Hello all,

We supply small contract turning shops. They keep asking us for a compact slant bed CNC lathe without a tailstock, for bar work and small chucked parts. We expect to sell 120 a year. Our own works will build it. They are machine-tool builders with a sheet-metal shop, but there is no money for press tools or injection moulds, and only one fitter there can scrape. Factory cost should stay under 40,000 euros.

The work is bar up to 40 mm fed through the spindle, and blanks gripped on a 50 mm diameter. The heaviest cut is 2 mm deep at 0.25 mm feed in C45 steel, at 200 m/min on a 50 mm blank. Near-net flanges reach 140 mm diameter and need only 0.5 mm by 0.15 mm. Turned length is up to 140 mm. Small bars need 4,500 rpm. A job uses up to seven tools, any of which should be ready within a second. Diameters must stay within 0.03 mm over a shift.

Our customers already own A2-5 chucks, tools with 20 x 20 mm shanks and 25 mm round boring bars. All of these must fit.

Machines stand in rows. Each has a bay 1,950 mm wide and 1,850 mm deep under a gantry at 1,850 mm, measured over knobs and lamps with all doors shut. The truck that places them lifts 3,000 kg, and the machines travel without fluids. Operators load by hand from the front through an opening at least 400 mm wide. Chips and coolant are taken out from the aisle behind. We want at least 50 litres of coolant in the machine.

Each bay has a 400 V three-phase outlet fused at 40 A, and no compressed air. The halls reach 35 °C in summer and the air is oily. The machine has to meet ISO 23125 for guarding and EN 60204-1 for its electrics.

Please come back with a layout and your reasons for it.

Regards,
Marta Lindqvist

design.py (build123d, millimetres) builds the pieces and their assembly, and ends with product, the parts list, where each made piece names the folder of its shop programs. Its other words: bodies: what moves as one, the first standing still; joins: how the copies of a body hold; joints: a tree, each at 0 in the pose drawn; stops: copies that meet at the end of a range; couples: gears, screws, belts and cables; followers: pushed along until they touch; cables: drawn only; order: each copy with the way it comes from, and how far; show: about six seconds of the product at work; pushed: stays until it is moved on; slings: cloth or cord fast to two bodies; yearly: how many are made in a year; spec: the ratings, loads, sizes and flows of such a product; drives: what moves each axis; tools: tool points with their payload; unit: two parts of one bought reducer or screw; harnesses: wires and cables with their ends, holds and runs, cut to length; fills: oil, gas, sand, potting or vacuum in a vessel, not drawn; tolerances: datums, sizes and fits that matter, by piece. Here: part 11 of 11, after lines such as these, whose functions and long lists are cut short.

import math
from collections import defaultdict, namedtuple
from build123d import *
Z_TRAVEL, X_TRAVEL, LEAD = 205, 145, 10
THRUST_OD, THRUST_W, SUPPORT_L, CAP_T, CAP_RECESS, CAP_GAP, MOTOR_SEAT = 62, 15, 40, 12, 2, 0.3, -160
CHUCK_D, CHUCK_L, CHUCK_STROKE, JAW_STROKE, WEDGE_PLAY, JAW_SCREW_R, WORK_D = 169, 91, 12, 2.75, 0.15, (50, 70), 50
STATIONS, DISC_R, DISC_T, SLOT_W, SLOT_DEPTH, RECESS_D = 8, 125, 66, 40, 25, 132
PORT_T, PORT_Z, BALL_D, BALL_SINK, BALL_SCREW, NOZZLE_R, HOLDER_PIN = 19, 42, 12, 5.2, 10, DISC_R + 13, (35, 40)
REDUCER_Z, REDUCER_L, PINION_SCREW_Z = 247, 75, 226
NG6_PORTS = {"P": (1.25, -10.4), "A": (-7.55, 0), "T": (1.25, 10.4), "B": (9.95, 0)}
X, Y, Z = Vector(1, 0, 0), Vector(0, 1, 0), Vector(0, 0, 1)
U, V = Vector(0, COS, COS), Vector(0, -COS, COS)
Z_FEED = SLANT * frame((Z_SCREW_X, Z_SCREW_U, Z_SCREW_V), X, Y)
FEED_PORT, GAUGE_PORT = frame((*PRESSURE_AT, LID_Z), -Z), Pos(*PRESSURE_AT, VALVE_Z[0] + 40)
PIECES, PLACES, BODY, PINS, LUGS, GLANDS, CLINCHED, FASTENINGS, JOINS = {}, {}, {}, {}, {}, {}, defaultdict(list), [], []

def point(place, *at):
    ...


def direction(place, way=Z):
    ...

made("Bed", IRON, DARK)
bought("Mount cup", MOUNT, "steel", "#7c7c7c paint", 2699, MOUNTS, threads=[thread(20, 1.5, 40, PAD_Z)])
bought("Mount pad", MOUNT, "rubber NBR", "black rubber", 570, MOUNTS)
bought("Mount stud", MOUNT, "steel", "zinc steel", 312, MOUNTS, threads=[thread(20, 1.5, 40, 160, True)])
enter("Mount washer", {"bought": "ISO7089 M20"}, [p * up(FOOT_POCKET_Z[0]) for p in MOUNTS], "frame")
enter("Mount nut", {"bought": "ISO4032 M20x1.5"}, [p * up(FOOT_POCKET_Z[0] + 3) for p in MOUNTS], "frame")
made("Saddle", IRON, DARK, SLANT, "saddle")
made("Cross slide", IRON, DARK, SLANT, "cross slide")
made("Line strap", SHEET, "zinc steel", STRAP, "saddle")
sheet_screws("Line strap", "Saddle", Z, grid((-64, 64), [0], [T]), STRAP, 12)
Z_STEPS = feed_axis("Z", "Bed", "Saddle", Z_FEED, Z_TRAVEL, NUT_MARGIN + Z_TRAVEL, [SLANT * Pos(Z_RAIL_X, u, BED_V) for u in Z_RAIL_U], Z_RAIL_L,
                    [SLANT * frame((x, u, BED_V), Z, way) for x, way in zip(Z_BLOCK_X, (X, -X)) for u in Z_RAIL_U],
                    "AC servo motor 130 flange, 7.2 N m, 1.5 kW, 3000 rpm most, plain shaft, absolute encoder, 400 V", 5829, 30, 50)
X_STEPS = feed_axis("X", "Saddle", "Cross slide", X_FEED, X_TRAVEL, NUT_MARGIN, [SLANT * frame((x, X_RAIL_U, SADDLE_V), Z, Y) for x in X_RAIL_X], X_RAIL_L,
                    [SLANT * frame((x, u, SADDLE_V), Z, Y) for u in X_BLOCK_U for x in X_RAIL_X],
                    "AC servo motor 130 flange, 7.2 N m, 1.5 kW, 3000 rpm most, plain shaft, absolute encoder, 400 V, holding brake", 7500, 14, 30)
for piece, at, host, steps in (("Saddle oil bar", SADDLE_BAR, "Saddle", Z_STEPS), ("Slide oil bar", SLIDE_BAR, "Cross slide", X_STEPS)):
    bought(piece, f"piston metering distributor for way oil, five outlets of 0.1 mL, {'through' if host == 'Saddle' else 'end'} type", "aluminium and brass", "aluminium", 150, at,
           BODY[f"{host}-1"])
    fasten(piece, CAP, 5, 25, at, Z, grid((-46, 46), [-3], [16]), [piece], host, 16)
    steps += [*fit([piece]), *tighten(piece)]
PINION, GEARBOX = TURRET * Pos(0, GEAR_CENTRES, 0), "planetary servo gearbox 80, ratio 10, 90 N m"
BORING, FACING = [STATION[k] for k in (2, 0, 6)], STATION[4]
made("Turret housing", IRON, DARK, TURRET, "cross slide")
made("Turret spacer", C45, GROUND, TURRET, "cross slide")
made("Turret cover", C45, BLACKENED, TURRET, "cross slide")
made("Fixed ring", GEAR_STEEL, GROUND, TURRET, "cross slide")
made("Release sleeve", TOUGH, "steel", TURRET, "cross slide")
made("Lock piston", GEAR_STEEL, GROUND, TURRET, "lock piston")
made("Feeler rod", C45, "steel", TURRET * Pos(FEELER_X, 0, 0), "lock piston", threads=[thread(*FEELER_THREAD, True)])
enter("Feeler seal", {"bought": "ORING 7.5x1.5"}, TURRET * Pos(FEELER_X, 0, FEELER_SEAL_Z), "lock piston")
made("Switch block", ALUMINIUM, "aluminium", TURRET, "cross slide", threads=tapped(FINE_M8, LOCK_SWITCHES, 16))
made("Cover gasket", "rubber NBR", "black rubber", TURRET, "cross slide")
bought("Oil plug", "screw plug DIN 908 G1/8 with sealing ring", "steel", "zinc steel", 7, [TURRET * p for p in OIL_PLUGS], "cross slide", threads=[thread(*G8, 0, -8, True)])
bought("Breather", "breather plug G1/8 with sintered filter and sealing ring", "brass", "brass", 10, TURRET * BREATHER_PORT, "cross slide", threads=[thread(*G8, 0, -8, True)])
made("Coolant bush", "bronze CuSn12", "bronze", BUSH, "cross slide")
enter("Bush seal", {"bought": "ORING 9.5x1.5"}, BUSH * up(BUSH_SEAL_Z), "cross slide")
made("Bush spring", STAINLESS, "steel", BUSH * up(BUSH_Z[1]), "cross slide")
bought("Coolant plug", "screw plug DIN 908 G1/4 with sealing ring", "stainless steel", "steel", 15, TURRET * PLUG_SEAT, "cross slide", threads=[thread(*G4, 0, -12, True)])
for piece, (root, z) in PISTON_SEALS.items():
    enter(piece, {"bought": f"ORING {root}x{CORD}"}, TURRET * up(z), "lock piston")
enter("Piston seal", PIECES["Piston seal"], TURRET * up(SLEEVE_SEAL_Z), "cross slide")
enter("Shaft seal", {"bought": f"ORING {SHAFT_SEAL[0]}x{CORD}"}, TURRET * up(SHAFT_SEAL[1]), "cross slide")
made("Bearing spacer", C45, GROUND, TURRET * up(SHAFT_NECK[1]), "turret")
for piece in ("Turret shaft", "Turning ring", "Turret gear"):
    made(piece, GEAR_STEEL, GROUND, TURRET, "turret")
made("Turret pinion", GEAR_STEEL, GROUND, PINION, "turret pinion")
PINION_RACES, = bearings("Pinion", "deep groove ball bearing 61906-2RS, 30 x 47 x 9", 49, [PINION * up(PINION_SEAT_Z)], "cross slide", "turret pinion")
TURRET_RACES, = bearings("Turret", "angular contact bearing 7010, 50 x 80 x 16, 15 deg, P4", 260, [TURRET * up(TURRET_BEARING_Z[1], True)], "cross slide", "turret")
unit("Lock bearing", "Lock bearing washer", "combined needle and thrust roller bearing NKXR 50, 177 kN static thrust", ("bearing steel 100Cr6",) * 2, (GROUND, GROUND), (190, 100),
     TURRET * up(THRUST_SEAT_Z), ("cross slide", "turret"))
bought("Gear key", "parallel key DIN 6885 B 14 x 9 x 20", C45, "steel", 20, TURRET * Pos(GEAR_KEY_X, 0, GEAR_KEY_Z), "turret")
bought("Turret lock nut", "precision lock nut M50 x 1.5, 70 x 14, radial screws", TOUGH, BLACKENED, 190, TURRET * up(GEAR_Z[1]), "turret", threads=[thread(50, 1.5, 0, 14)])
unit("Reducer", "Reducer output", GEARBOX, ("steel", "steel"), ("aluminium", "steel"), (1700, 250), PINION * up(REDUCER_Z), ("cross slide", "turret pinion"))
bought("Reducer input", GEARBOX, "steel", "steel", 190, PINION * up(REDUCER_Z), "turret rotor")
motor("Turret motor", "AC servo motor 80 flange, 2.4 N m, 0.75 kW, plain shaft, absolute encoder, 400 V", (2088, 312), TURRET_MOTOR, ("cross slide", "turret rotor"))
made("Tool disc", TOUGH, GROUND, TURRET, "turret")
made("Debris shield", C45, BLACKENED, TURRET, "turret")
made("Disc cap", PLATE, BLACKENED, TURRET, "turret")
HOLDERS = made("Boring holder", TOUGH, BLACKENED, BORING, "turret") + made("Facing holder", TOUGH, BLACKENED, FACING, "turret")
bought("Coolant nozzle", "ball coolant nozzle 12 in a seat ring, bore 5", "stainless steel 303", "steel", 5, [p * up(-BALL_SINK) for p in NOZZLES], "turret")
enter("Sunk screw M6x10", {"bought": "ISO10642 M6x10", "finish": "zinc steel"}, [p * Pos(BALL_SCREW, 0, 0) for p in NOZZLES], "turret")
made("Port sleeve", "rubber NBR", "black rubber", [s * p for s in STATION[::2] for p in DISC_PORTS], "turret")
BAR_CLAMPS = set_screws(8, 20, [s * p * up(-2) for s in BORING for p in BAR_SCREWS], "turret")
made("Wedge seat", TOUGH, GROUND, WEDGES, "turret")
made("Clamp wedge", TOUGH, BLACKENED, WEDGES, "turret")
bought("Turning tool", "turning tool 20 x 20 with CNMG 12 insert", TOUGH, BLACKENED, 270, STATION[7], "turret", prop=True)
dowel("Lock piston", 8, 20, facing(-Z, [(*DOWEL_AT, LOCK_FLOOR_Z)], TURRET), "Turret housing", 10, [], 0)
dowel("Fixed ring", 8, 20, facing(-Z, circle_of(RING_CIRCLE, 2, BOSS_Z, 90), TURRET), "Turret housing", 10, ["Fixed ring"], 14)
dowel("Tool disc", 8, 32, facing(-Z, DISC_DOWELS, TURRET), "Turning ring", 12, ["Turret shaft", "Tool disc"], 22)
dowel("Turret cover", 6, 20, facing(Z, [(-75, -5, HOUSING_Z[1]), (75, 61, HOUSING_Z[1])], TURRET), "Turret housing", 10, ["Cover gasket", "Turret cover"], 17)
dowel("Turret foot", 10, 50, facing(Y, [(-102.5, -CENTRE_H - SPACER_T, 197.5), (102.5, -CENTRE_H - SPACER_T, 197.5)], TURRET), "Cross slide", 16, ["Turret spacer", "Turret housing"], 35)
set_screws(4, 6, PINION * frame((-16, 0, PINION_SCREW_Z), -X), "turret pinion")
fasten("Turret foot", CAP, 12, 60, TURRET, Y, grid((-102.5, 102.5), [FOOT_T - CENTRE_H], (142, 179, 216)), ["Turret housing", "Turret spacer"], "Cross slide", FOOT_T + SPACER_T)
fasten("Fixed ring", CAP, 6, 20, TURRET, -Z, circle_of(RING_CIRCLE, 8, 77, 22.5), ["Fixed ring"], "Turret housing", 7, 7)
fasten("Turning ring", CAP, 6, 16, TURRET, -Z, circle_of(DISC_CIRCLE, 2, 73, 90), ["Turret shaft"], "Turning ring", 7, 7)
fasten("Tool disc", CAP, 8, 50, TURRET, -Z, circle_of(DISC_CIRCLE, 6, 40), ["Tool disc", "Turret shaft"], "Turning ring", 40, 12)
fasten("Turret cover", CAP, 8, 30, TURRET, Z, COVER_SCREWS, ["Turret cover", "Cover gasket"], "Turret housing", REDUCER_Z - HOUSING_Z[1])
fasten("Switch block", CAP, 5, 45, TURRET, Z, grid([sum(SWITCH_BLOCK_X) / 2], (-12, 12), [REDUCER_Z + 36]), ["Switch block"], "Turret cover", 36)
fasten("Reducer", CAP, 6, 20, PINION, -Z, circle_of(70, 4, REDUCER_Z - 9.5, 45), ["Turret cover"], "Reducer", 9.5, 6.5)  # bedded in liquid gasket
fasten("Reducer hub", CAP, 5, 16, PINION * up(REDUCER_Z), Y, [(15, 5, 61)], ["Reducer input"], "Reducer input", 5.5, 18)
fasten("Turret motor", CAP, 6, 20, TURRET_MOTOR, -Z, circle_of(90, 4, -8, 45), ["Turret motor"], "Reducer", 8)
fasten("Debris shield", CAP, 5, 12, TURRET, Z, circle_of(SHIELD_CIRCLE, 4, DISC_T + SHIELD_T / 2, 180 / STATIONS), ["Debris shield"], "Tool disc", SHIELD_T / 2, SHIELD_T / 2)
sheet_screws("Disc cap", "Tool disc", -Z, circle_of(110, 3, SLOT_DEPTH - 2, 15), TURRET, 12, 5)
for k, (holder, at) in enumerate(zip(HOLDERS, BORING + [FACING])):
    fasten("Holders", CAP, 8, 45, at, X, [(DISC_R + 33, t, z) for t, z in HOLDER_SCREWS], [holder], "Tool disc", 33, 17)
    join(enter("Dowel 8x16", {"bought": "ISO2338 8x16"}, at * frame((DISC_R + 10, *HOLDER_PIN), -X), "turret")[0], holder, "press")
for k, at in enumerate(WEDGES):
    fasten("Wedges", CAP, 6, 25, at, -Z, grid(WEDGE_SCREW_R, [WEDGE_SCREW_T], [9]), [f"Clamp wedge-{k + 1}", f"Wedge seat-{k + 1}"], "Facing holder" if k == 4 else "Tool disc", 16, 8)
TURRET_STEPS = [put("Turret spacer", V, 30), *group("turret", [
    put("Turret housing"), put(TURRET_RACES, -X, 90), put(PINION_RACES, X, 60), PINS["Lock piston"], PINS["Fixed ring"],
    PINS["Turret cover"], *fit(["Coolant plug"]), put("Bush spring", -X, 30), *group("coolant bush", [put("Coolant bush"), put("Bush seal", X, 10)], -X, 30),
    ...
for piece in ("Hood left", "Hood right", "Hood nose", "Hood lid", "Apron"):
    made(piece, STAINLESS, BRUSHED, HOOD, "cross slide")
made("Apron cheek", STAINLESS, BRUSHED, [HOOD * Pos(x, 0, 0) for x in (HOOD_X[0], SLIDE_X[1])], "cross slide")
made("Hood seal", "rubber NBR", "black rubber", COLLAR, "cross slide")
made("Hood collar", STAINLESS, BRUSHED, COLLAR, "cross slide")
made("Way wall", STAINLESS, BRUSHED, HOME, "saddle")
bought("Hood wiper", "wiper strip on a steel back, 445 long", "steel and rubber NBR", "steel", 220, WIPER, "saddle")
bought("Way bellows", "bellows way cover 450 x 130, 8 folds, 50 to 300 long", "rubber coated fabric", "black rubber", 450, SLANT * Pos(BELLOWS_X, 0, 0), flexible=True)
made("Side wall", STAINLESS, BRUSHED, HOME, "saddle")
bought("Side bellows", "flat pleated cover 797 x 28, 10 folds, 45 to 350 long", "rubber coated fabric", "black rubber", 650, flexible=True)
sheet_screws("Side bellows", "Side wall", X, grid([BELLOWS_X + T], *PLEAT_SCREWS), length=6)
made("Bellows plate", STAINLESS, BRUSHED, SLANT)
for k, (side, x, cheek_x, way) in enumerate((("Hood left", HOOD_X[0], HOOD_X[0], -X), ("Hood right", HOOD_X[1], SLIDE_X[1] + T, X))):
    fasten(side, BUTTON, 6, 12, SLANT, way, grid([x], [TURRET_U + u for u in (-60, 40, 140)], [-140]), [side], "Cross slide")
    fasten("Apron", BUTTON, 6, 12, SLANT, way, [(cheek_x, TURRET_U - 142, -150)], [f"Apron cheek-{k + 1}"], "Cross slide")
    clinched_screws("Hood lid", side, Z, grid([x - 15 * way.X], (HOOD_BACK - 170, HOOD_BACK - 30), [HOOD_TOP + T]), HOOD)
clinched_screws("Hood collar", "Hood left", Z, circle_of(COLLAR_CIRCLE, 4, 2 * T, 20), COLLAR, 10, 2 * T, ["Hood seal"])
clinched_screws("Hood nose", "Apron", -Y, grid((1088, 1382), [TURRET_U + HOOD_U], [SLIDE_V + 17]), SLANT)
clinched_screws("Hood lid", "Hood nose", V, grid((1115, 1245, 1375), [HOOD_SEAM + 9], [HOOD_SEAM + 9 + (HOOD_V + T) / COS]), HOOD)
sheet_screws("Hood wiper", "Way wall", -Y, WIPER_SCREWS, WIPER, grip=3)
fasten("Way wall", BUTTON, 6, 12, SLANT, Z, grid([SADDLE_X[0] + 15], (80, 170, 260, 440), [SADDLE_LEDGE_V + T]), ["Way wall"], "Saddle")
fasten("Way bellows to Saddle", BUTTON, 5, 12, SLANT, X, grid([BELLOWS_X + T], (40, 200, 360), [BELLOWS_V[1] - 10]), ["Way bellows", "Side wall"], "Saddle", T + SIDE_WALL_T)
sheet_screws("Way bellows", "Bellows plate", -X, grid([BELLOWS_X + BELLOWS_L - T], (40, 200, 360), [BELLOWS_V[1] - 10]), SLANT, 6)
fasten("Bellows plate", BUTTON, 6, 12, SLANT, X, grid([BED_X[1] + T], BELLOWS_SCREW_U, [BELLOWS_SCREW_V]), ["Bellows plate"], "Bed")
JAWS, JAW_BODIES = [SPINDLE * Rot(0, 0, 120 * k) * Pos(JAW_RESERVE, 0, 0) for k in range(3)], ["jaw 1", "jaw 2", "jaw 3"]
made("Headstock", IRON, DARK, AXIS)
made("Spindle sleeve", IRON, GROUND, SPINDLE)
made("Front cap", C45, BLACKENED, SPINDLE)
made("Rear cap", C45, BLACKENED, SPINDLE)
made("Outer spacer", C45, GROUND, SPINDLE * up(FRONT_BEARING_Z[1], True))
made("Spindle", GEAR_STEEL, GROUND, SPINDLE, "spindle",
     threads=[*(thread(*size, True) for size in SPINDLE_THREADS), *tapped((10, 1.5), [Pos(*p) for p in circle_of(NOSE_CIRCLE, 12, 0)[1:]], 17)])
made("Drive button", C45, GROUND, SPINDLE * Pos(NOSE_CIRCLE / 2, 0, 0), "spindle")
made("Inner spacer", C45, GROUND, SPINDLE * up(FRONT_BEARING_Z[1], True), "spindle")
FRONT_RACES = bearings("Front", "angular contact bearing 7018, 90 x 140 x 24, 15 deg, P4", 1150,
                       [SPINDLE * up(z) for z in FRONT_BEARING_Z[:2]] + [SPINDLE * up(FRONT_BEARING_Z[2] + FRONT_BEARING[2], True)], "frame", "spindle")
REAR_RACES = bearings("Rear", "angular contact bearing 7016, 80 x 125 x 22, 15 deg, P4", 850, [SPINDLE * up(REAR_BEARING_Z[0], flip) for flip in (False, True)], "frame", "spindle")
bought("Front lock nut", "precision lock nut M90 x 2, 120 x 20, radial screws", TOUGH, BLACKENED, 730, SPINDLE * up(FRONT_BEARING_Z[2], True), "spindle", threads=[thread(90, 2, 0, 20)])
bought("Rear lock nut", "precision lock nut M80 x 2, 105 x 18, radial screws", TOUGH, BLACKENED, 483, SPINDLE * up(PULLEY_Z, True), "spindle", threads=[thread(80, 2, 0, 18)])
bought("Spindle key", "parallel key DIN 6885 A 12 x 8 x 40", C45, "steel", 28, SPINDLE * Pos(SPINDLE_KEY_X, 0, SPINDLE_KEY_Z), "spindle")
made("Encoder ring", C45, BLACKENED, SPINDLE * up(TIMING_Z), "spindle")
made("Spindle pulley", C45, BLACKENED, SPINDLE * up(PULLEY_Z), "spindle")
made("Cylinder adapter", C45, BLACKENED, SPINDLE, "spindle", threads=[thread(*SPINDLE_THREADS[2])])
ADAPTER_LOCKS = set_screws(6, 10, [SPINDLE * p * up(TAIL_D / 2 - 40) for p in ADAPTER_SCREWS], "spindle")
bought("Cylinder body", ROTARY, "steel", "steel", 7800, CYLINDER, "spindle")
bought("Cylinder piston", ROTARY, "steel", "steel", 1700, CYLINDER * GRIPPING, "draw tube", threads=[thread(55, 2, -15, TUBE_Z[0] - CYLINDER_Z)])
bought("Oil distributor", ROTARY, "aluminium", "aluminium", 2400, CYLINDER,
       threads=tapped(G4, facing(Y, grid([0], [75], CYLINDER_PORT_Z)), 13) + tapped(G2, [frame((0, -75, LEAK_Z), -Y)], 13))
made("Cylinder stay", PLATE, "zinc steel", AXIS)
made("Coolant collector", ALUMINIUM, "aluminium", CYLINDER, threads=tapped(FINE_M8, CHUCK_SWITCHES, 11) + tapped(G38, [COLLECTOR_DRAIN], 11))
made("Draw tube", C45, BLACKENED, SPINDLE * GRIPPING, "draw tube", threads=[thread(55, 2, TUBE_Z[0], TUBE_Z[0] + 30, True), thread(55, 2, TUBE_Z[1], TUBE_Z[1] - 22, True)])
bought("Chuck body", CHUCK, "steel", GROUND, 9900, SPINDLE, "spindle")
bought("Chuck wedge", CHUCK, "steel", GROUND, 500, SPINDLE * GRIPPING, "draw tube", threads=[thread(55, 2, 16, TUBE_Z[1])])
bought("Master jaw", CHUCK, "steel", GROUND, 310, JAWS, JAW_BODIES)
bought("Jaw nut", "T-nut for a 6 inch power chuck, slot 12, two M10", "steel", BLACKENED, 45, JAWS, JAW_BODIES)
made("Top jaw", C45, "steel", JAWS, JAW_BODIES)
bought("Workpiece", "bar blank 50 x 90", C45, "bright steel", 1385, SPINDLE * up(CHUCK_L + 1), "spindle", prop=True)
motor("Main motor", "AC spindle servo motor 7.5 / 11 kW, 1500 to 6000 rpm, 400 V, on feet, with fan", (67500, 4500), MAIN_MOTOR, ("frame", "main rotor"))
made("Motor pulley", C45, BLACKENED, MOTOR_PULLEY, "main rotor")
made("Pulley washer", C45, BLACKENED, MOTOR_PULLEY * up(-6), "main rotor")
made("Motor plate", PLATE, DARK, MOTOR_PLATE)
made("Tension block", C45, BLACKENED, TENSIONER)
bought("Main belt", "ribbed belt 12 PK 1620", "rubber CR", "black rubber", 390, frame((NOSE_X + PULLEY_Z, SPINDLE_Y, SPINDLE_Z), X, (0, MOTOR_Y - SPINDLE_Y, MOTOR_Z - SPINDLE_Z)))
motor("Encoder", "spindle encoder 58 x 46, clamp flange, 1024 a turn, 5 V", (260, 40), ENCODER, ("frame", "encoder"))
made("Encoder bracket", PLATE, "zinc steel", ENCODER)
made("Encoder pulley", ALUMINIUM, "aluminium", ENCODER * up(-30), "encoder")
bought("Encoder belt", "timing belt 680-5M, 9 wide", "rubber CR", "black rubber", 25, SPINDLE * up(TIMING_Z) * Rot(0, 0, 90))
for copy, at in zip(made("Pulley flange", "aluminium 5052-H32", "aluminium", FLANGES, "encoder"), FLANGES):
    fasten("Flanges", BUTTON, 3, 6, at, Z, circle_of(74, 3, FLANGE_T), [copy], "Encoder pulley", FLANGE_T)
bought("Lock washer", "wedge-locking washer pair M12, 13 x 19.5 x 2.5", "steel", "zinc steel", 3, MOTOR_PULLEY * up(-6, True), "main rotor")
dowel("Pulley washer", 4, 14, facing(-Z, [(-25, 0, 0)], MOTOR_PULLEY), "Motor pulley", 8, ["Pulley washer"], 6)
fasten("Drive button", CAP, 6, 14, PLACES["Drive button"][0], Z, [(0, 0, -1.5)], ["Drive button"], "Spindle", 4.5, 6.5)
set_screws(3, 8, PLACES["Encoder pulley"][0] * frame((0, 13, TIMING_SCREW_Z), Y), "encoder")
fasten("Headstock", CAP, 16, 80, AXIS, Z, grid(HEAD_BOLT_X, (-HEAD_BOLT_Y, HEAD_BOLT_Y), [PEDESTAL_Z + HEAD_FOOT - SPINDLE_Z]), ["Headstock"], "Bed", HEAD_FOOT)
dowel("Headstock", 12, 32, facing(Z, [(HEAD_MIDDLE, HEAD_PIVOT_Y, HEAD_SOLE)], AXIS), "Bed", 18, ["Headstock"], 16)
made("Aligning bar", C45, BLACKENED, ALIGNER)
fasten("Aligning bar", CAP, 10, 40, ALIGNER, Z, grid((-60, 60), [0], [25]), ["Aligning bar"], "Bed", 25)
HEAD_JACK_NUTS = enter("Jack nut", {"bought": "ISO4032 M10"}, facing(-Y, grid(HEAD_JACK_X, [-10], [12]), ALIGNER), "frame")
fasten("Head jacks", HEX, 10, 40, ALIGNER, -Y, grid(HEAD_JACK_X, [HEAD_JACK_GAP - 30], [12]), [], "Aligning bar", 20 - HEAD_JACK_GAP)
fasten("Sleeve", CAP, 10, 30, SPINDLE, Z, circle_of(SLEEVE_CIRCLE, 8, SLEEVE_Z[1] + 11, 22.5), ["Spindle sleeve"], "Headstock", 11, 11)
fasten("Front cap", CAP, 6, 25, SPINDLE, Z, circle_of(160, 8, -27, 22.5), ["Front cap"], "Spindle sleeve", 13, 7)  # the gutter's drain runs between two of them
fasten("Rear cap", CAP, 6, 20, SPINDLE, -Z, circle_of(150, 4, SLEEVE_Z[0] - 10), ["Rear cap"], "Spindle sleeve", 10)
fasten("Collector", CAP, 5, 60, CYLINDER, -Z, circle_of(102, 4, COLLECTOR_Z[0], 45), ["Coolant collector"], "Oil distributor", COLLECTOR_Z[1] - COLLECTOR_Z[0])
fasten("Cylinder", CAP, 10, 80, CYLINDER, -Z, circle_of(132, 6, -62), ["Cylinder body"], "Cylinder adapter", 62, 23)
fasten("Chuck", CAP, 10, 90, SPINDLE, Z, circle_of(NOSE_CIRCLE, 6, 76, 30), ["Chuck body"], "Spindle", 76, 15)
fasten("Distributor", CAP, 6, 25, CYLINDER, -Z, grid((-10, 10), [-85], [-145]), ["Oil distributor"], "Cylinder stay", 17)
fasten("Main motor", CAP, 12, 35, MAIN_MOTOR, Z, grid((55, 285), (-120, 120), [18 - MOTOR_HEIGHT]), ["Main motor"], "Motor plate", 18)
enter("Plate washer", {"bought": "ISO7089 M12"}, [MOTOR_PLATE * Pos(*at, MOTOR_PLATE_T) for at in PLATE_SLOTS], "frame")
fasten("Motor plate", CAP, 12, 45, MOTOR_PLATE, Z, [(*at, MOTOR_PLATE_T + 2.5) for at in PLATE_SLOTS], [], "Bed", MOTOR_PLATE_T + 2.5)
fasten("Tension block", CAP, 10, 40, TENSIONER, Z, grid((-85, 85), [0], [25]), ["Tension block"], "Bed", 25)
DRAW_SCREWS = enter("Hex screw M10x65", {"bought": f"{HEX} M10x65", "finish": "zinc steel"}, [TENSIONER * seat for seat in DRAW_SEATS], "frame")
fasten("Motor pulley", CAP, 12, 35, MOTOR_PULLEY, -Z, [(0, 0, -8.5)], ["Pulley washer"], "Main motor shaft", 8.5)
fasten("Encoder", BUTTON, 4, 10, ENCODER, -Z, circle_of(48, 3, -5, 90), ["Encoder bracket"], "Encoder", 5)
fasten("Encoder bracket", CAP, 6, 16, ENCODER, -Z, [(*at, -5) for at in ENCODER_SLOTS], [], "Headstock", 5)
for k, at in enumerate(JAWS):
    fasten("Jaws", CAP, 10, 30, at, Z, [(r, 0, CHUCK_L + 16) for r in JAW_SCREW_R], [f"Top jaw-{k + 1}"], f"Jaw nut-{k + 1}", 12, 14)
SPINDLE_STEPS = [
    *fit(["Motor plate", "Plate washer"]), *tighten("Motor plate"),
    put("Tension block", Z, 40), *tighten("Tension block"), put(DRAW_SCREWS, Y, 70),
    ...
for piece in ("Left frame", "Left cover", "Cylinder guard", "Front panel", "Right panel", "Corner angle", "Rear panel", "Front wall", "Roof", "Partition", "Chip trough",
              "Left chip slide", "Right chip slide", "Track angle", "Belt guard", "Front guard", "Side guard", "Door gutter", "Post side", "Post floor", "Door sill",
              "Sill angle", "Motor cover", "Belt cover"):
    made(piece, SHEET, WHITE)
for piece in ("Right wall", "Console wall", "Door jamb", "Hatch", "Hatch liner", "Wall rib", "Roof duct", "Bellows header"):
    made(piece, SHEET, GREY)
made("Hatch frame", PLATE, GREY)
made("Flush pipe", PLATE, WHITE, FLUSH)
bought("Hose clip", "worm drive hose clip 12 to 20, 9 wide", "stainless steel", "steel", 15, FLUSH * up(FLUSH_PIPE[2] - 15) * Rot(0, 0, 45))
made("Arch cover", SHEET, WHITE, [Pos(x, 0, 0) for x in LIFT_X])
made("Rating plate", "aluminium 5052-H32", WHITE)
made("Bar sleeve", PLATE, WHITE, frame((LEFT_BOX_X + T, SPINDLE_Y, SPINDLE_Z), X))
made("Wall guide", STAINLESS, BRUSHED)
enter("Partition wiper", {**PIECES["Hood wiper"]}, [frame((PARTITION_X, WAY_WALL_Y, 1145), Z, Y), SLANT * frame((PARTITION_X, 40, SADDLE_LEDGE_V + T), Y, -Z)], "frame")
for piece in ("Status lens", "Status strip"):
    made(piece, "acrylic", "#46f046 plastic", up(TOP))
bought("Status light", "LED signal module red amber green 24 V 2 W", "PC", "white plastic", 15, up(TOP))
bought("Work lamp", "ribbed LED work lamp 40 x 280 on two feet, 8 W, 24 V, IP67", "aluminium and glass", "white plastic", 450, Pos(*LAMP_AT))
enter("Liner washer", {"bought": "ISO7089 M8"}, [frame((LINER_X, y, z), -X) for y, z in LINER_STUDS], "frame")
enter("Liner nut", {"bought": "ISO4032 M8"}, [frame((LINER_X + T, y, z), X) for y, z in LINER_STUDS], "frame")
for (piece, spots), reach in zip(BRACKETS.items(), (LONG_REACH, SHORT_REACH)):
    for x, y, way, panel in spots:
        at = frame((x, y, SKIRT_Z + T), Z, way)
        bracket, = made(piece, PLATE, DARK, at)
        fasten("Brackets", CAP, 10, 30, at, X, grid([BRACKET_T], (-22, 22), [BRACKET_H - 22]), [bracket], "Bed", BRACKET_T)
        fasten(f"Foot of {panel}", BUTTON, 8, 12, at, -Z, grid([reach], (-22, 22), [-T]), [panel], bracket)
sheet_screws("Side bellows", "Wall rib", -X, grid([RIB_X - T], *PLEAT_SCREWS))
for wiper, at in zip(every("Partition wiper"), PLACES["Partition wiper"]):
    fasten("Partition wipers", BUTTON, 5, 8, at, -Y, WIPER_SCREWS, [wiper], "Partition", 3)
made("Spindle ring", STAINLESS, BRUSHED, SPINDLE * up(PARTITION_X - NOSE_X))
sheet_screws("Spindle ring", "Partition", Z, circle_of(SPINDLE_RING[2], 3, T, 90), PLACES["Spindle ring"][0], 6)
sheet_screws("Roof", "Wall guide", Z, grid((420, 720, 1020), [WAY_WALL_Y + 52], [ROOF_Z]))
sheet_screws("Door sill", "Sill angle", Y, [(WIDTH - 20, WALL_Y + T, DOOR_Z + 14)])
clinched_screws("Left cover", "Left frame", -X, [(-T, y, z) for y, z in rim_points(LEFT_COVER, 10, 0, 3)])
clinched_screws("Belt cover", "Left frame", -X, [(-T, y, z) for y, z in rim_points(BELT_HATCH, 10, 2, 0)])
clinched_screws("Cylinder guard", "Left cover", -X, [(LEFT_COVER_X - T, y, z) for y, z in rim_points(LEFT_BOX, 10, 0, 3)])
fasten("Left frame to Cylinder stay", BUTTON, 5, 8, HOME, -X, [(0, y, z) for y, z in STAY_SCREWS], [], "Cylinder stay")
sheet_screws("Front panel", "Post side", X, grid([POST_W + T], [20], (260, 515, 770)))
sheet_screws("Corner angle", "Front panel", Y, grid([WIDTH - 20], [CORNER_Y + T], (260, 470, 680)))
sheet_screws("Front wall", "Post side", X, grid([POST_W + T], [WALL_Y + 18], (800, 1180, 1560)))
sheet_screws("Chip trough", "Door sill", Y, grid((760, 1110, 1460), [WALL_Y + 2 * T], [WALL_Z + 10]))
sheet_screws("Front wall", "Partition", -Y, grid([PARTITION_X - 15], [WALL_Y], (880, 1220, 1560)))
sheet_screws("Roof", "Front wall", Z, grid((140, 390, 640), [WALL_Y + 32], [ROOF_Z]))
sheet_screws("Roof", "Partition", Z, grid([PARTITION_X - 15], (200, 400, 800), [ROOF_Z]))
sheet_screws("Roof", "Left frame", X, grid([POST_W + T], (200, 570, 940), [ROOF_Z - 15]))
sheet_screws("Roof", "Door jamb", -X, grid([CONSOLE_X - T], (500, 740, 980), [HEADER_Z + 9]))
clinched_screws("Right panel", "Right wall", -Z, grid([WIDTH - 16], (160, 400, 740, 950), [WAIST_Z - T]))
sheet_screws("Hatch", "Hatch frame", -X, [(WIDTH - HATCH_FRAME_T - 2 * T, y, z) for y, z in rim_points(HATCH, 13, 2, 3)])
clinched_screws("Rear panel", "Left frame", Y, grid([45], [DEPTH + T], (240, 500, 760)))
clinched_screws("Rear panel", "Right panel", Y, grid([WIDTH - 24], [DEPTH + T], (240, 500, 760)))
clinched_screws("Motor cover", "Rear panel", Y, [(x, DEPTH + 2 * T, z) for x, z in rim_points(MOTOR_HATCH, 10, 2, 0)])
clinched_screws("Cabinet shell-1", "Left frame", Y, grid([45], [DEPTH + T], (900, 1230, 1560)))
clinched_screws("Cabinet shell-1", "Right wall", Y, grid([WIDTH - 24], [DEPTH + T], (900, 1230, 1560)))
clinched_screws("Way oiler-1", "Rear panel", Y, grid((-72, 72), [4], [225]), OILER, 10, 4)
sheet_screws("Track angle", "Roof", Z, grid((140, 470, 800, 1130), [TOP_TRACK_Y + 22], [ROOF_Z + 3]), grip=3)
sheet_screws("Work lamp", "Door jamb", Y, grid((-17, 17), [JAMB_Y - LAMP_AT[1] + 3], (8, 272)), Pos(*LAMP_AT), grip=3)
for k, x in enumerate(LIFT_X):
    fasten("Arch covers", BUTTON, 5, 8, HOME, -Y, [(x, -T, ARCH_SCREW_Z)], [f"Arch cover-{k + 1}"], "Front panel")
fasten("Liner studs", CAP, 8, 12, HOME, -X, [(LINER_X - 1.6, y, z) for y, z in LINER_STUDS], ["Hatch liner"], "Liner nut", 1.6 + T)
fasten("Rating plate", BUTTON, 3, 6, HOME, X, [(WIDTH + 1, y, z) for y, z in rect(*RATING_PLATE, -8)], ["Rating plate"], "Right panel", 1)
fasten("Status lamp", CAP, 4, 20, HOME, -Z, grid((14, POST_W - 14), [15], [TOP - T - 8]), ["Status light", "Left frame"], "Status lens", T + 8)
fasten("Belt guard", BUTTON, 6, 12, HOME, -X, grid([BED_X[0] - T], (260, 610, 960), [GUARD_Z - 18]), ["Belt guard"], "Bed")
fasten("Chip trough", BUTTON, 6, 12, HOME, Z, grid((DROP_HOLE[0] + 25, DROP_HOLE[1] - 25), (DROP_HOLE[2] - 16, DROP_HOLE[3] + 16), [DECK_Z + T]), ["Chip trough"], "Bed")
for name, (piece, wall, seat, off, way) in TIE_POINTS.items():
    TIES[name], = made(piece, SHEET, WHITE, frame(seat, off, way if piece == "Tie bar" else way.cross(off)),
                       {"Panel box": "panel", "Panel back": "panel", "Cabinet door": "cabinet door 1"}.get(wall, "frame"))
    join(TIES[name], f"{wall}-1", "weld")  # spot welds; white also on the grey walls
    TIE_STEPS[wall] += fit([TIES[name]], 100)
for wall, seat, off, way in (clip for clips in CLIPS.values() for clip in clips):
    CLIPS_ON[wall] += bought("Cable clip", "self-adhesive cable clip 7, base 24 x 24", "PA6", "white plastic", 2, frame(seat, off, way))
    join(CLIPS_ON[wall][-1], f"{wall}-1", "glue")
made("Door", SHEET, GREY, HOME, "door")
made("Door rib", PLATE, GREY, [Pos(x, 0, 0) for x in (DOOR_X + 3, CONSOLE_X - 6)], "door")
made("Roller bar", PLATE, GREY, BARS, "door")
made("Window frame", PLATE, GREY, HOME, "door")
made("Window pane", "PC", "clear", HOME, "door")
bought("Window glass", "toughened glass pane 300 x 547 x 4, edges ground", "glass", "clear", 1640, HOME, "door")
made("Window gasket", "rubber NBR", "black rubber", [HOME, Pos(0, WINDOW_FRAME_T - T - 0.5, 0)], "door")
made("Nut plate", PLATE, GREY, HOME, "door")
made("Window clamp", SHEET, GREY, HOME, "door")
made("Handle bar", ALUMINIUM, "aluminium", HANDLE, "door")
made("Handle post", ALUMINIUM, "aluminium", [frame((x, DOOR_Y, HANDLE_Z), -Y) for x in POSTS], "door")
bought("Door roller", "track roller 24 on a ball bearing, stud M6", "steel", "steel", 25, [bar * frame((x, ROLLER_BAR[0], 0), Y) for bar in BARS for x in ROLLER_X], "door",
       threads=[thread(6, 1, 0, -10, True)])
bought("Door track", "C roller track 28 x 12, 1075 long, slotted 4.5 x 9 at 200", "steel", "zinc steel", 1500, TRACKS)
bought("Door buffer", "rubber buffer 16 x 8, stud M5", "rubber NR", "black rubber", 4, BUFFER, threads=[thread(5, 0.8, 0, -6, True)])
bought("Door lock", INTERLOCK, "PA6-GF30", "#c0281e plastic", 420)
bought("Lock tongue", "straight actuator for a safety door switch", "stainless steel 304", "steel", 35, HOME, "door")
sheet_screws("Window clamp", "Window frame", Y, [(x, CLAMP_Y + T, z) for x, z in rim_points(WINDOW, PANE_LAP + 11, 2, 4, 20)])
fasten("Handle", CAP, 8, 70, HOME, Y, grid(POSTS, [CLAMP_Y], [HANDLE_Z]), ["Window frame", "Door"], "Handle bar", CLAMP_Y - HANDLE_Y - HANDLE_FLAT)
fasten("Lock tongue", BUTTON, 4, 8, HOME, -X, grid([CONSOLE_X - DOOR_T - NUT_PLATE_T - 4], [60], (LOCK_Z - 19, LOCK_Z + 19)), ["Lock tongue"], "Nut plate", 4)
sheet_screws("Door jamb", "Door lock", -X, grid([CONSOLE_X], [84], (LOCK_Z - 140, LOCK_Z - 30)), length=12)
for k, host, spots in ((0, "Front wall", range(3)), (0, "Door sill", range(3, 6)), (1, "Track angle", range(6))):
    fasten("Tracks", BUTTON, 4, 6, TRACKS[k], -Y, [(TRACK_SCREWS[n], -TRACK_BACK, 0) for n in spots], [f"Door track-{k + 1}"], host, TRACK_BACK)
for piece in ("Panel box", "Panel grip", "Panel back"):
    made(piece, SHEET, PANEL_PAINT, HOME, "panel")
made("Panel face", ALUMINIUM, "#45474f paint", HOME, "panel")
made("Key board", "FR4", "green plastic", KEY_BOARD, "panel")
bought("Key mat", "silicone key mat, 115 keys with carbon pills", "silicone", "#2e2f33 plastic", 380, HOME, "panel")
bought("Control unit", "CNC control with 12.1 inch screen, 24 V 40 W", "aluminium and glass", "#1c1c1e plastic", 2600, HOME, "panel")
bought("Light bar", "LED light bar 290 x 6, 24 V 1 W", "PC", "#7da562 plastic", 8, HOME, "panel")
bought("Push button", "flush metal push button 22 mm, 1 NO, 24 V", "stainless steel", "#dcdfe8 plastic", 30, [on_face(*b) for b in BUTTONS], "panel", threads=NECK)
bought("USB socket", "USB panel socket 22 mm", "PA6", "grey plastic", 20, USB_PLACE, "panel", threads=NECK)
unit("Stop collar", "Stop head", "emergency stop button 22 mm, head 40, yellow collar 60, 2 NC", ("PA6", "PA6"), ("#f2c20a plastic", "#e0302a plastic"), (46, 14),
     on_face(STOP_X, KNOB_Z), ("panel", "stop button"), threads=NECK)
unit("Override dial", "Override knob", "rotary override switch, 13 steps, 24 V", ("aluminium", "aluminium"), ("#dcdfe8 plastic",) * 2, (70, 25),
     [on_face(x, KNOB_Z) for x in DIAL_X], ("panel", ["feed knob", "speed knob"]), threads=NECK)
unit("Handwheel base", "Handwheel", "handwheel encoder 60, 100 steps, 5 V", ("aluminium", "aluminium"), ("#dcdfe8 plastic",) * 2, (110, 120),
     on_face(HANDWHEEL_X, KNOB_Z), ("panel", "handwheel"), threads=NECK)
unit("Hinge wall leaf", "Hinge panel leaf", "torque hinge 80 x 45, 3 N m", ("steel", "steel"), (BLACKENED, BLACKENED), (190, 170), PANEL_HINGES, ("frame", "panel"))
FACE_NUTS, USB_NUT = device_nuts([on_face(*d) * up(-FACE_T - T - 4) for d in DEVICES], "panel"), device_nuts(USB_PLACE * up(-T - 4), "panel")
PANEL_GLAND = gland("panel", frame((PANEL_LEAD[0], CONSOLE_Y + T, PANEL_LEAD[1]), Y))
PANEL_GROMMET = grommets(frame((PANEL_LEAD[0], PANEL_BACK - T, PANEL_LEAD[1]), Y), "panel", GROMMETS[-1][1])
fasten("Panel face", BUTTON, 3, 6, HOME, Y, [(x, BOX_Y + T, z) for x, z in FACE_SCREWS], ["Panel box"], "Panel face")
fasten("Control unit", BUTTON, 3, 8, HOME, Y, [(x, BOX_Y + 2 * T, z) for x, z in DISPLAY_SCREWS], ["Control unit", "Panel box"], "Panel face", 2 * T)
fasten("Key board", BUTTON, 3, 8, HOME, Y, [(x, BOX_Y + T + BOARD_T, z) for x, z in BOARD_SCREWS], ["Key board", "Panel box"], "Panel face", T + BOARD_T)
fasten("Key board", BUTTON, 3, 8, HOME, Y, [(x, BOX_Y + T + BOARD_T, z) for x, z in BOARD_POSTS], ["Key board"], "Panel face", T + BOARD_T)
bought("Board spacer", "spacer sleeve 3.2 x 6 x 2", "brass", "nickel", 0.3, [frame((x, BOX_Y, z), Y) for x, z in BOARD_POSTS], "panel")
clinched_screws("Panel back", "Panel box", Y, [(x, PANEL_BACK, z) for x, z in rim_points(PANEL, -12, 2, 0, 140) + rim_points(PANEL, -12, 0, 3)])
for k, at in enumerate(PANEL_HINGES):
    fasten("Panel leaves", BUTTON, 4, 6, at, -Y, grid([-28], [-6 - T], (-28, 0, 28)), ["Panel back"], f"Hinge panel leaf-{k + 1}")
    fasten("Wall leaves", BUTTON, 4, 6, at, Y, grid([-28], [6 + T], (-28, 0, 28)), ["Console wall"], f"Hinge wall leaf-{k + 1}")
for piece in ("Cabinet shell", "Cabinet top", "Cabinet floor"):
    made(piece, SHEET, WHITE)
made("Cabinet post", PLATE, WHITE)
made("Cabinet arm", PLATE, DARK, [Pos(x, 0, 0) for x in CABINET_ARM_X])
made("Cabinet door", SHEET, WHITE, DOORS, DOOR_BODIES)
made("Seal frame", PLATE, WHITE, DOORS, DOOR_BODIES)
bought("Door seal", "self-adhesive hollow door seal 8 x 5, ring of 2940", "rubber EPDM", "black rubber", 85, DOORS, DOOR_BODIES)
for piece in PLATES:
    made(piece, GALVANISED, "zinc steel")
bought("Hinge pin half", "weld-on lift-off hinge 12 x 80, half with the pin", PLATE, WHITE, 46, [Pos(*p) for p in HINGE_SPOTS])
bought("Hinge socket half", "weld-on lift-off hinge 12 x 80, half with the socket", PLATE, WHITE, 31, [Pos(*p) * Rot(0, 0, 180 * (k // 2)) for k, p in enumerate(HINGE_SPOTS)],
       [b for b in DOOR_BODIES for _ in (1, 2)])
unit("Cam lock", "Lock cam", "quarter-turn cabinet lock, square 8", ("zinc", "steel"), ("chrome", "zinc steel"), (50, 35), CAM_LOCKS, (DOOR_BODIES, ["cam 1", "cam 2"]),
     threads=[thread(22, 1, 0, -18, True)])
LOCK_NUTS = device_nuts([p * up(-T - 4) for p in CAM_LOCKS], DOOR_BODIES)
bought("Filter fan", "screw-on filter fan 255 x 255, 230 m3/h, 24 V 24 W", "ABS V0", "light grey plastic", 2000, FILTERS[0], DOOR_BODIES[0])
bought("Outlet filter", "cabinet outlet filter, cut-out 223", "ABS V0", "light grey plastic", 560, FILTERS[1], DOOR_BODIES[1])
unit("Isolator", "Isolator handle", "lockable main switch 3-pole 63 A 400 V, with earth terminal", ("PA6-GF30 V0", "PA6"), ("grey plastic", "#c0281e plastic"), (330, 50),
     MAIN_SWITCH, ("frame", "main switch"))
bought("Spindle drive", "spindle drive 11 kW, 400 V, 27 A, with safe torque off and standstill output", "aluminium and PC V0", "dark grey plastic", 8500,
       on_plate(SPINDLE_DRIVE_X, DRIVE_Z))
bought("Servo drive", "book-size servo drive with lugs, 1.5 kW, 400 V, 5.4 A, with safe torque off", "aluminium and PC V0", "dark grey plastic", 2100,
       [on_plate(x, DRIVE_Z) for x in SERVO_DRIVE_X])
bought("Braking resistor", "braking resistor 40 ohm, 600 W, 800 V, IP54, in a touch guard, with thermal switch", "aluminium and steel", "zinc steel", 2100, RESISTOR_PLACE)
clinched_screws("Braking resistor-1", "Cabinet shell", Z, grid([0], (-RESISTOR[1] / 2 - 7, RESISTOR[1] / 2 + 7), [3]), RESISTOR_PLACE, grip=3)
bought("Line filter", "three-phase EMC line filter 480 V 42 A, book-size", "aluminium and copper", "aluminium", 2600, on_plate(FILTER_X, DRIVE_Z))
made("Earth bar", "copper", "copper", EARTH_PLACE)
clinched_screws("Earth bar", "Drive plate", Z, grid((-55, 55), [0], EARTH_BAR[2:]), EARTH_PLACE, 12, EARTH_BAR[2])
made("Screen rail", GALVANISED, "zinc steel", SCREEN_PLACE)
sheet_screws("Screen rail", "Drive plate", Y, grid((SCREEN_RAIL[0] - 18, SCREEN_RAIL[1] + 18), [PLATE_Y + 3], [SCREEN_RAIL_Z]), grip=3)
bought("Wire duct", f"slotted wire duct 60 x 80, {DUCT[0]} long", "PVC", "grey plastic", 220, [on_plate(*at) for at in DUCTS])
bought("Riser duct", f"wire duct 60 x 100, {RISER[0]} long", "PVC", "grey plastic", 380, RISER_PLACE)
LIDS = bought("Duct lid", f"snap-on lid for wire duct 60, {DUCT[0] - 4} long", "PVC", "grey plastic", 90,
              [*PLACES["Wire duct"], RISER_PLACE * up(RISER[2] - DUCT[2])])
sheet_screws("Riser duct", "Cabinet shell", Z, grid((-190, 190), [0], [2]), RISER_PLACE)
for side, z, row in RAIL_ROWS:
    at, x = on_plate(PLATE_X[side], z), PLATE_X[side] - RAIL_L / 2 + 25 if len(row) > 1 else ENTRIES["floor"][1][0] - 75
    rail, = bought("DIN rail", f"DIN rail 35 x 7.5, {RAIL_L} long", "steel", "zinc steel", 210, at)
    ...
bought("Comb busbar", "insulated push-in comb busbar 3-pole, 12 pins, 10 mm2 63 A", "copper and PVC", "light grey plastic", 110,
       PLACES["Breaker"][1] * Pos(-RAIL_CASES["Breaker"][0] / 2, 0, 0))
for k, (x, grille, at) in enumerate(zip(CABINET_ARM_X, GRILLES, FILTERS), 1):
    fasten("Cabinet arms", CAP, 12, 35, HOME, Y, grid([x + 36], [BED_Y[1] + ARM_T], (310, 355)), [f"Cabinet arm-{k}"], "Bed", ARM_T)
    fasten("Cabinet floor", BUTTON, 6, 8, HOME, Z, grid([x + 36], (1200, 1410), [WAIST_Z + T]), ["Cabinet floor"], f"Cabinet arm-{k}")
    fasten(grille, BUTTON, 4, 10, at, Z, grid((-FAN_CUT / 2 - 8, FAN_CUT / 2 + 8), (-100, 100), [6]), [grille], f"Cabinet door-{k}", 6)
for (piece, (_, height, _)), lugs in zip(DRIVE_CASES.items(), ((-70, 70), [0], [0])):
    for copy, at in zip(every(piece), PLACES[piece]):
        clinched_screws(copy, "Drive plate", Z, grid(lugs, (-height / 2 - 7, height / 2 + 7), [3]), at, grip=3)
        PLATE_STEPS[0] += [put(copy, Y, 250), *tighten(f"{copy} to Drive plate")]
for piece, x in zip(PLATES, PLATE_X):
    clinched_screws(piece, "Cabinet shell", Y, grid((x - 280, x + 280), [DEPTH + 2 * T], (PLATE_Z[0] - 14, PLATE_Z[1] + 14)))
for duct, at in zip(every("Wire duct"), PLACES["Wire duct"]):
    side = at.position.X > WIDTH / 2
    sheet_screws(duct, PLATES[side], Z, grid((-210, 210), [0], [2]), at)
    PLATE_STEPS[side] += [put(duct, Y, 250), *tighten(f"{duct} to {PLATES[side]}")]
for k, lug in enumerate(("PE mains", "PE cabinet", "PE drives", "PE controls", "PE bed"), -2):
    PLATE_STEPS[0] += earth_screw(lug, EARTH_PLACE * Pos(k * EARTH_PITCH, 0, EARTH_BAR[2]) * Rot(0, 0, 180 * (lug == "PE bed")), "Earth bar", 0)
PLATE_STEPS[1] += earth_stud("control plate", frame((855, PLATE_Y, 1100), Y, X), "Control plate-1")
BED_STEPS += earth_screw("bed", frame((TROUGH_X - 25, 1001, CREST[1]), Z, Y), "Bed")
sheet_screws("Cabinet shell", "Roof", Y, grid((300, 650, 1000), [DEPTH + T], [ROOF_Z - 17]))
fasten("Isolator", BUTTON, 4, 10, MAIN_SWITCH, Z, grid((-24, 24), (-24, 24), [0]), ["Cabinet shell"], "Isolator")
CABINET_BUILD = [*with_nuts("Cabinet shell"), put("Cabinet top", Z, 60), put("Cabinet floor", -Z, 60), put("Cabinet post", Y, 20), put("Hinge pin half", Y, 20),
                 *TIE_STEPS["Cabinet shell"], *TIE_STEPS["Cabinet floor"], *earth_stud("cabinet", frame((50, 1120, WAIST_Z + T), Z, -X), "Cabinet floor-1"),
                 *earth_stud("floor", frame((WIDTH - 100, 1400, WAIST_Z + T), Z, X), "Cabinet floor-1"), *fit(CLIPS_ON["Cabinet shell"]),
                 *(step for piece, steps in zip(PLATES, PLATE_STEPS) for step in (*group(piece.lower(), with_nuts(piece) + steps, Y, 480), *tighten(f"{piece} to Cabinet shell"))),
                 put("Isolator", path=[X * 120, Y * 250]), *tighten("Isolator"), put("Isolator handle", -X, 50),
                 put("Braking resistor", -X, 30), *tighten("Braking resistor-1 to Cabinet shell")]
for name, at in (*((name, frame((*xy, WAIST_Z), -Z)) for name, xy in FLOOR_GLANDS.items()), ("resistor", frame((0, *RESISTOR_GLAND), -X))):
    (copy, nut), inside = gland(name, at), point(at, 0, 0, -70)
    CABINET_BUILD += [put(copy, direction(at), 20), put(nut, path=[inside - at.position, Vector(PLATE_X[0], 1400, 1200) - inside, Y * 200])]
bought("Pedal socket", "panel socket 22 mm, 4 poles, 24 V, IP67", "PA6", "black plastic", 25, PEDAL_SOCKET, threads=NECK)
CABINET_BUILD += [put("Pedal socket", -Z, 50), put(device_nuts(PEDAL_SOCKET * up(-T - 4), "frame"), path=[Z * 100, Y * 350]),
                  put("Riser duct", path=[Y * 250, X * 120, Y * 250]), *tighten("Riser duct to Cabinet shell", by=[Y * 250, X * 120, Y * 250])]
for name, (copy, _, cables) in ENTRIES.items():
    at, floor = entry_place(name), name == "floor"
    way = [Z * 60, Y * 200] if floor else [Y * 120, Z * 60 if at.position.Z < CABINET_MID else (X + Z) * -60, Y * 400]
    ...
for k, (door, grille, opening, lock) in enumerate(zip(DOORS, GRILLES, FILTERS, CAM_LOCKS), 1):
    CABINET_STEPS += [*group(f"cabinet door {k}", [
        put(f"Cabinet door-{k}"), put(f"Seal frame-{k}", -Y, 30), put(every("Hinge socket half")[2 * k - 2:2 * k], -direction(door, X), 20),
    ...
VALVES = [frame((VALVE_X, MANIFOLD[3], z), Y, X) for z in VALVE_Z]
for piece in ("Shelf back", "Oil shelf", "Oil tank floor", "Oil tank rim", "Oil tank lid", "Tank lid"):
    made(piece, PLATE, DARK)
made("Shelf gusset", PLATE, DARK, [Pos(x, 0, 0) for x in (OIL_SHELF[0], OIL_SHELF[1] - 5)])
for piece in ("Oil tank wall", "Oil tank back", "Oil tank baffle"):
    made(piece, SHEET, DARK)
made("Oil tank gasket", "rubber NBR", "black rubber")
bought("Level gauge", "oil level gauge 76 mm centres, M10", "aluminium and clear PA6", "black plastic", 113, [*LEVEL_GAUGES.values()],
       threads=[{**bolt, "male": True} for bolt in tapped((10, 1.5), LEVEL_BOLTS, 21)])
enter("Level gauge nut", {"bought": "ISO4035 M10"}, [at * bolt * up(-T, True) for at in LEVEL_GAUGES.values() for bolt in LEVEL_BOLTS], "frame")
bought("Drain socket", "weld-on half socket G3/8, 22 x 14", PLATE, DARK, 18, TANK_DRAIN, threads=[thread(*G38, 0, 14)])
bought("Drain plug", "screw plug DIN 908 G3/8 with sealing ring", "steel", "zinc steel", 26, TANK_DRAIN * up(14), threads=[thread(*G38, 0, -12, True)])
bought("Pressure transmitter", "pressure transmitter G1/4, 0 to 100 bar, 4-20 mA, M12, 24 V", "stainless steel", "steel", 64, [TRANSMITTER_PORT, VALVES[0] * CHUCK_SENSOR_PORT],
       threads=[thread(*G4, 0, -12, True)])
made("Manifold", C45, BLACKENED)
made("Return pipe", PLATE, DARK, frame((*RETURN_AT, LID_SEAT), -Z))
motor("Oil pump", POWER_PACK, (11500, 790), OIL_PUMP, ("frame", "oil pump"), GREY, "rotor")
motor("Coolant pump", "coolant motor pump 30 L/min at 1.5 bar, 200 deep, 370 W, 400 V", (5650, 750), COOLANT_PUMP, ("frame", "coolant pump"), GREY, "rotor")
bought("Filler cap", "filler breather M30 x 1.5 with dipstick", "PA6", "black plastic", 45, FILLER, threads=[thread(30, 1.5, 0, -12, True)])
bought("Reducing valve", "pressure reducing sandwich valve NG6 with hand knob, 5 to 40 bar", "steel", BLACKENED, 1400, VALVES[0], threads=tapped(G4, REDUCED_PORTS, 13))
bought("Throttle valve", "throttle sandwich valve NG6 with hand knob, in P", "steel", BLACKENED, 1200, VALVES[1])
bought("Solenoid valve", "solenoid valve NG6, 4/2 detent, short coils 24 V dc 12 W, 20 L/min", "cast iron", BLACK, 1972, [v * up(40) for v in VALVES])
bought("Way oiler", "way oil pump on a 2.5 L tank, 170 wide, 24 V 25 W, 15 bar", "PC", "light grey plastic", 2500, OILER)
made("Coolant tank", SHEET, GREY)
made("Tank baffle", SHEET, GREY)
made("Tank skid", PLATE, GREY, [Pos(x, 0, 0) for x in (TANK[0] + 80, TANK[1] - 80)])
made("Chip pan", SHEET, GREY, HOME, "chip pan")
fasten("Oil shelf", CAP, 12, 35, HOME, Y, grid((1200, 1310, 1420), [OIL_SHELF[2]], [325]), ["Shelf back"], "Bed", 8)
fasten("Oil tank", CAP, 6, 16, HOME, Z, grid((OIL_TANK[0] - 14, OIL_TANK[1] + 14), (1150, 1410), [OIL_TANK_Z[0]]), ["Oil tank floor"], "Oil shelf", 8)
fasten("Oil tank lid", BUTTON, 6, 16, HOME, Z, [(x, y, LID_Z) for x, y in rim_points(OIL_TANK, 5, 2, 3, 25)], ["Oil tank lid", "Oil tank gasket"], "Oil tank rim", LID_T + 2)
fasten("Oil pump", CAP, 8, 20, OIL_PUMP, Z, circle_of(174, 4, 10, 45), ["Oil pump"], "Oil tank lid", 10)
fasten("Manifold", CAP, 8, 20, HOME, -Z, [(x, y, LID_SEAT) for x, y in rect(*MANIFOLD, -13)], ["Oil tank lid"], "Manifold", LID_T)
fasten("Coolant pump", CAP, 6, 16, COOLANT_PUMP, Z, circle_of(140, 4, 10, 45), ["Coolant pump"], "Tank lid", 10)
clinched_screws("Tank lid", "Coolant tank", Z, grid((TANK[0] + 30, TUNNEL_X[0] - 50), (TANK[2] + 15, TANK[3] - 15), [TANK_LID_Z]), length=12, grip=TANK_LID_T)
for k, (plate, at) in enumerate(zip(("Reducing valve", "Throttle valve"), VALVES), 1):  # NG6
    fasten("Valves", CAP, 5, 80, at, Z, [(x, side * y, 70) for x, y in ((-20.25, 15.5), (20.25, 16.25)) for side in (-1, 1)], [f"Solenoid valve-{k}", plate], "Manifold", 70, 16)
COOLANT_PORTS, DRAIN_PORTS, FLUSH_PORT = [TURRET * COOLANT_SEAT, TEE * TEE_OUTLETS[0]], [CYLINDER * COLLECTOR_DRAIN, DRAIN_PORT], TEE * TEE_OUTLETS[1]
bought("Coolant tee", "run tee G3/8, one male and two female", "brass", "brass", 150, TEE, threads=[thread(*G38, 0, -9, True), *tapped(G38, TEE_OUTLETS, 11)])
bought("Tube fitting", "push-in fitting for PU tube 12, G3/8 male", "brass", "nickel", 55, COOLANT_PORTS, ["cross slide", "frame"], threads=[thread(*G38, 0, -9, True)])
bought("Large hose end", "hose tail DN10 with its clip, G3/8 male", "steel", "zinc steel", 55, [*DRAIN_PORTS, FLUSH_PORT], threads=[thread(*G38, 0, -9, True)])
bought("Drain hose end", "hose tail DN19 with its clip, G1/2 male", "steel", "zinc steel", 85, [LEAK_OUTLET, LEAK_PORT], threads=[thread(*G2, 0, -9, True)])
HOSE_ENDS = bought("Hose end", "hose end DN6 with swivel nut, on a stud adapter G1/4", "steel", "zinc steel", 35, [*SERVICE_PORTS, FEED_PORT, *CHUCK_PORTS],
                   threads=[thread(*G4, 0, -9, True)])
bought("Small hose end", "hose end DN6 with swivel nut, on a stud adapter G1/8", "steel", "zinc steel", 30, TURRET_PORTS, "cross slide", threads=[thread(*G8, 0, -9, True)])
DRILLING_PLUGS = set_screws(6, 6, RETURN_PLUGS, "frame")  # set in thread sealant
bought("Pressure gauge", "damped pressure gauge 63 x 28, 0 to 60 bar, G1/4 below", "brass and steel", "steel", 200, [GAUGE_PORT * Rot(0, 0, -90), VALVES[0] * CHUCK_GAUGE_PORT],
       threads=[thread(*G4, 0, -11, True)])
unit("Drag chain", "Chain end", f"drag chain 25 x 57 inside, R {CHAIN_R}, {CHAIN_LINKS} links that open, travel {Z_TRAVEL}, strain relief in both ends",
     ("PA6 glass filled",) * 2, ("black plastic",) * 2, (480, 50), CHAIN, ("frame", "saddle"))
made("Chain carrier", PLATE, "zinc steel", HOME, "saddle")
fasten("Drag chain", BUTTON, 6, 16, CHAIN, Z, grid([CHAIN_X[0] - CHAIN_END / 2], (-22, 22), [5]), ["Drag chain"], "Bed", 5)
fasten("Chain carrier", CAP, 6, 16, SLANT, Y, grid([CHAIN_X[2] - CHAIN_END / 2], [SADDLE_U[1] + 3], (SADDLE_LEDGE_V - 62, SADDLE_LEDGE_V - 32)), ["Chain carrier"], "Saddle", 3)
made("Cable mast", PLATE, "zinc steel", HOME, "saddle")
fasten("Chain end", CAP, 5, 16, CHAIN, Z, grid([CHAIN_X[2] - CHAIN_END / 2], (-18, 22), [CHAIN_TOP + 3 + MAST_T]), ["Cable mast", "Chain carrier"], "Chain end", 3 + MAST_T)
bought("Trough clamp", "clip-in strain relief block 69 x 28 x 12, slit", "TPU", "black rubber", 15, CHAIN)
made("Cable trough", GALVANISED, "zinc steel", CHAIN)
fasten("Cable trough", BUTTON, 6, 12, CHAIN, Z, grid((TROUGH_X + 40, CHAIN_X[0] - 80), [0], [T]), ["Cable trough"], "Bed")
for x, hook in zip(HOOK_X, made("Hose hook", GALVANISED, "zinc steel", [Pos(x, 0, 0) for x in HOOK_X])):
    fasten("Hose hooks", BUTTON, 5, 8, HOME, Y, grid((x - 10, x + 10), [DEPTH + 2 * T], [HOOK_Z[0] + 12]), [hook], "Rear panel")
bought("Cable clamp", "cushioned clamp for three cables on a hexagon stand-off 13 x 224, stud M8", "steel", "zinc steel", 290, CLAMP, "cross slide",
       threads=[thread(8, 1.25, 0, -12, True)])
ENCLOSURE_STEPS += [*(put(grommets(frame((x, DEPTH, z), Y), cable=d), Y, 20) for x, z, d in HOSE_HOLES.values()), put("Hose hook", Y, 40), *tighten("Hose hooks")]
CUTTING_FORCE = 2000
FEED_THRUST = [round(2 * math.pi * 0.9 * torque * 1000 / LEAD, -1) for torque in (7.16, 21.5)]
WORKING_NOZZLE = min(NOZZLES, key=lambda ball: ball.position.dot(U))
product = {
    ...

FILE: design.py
    "spec": {
        "size": [1750, 1580, 1650],
        "grams": 2600000,
        "volts": 400, "watts": 18000,
        "work": [{"drive": "chuck", "by": "fluid", "out": JAW_BODIES[0], "travel": JAW_STROKE, "newtons": 14000, "rated": 17000},
                 *({"drive": axis, "by": "motor", "out": axis, "travel": travel, "newtons": CUTTING_FORCE, "rated": FEED_THRUST[0]}
                   for axis, travel in (("z axis", Z_TRAVEL), ("x axis", X_TRAVEL)))],
        "flows": [{"of": "water", "bar": 1.5, "in": point(COOLANT_PORTS[0], 0, 0, 15), "out": point(WORKING_NOZZLE, 0, 0, -BALL_SINK), "bore": 4},
                  {"of": "oil", "bar": 40, "in": point(FEED_PORT, 0, 0, -15), "out": point(VALVES[0], *NG6_PORTS["P"], 20), "bore": 4}],
        "loads": [{"on": "Tool disc-1", "newtons": CUTTING_FORCE, "way": -V, "at": point(FACING, DISC_R, 0, 10)}, {"in": "Manifold-1", "bar": 40}],
        "mates": [["Spindle-1", "A2-5 nose"], ["Chuck body-1", "A2-5 chuck"], ["Nut housing-1", "nut housing 32"], ["Manifold-1", "NG6 subplate"],
                  ["Motor bracket-1", "servo 130 input", point(Z_FEED, 0, 0, MOTOR_SEAT), -X],
                  ["Top jaw-1", "jaw 6 in"], ["Z screw-1", "screw end 25"], ["Encoder bracket-1", "encoder 58 mount"], ["Motor pulley-1", "keyed hub 38"],
                  ["Turret cover-1", "planetary 80 mount", point(PINION, 0, 0, REDUCER_Z), X], ["Turret housing-1", "G3/8 port", COOLANT_PORTS[0].position, direction(COOLANT_PORTS[0])],
                  *([f"{seat}-1", "rail bed 30", PLACES[rail][0].position, V] for seat, rail in (("Bed", "Z rail"), ("Saddle", "X rail")))],
    },
}
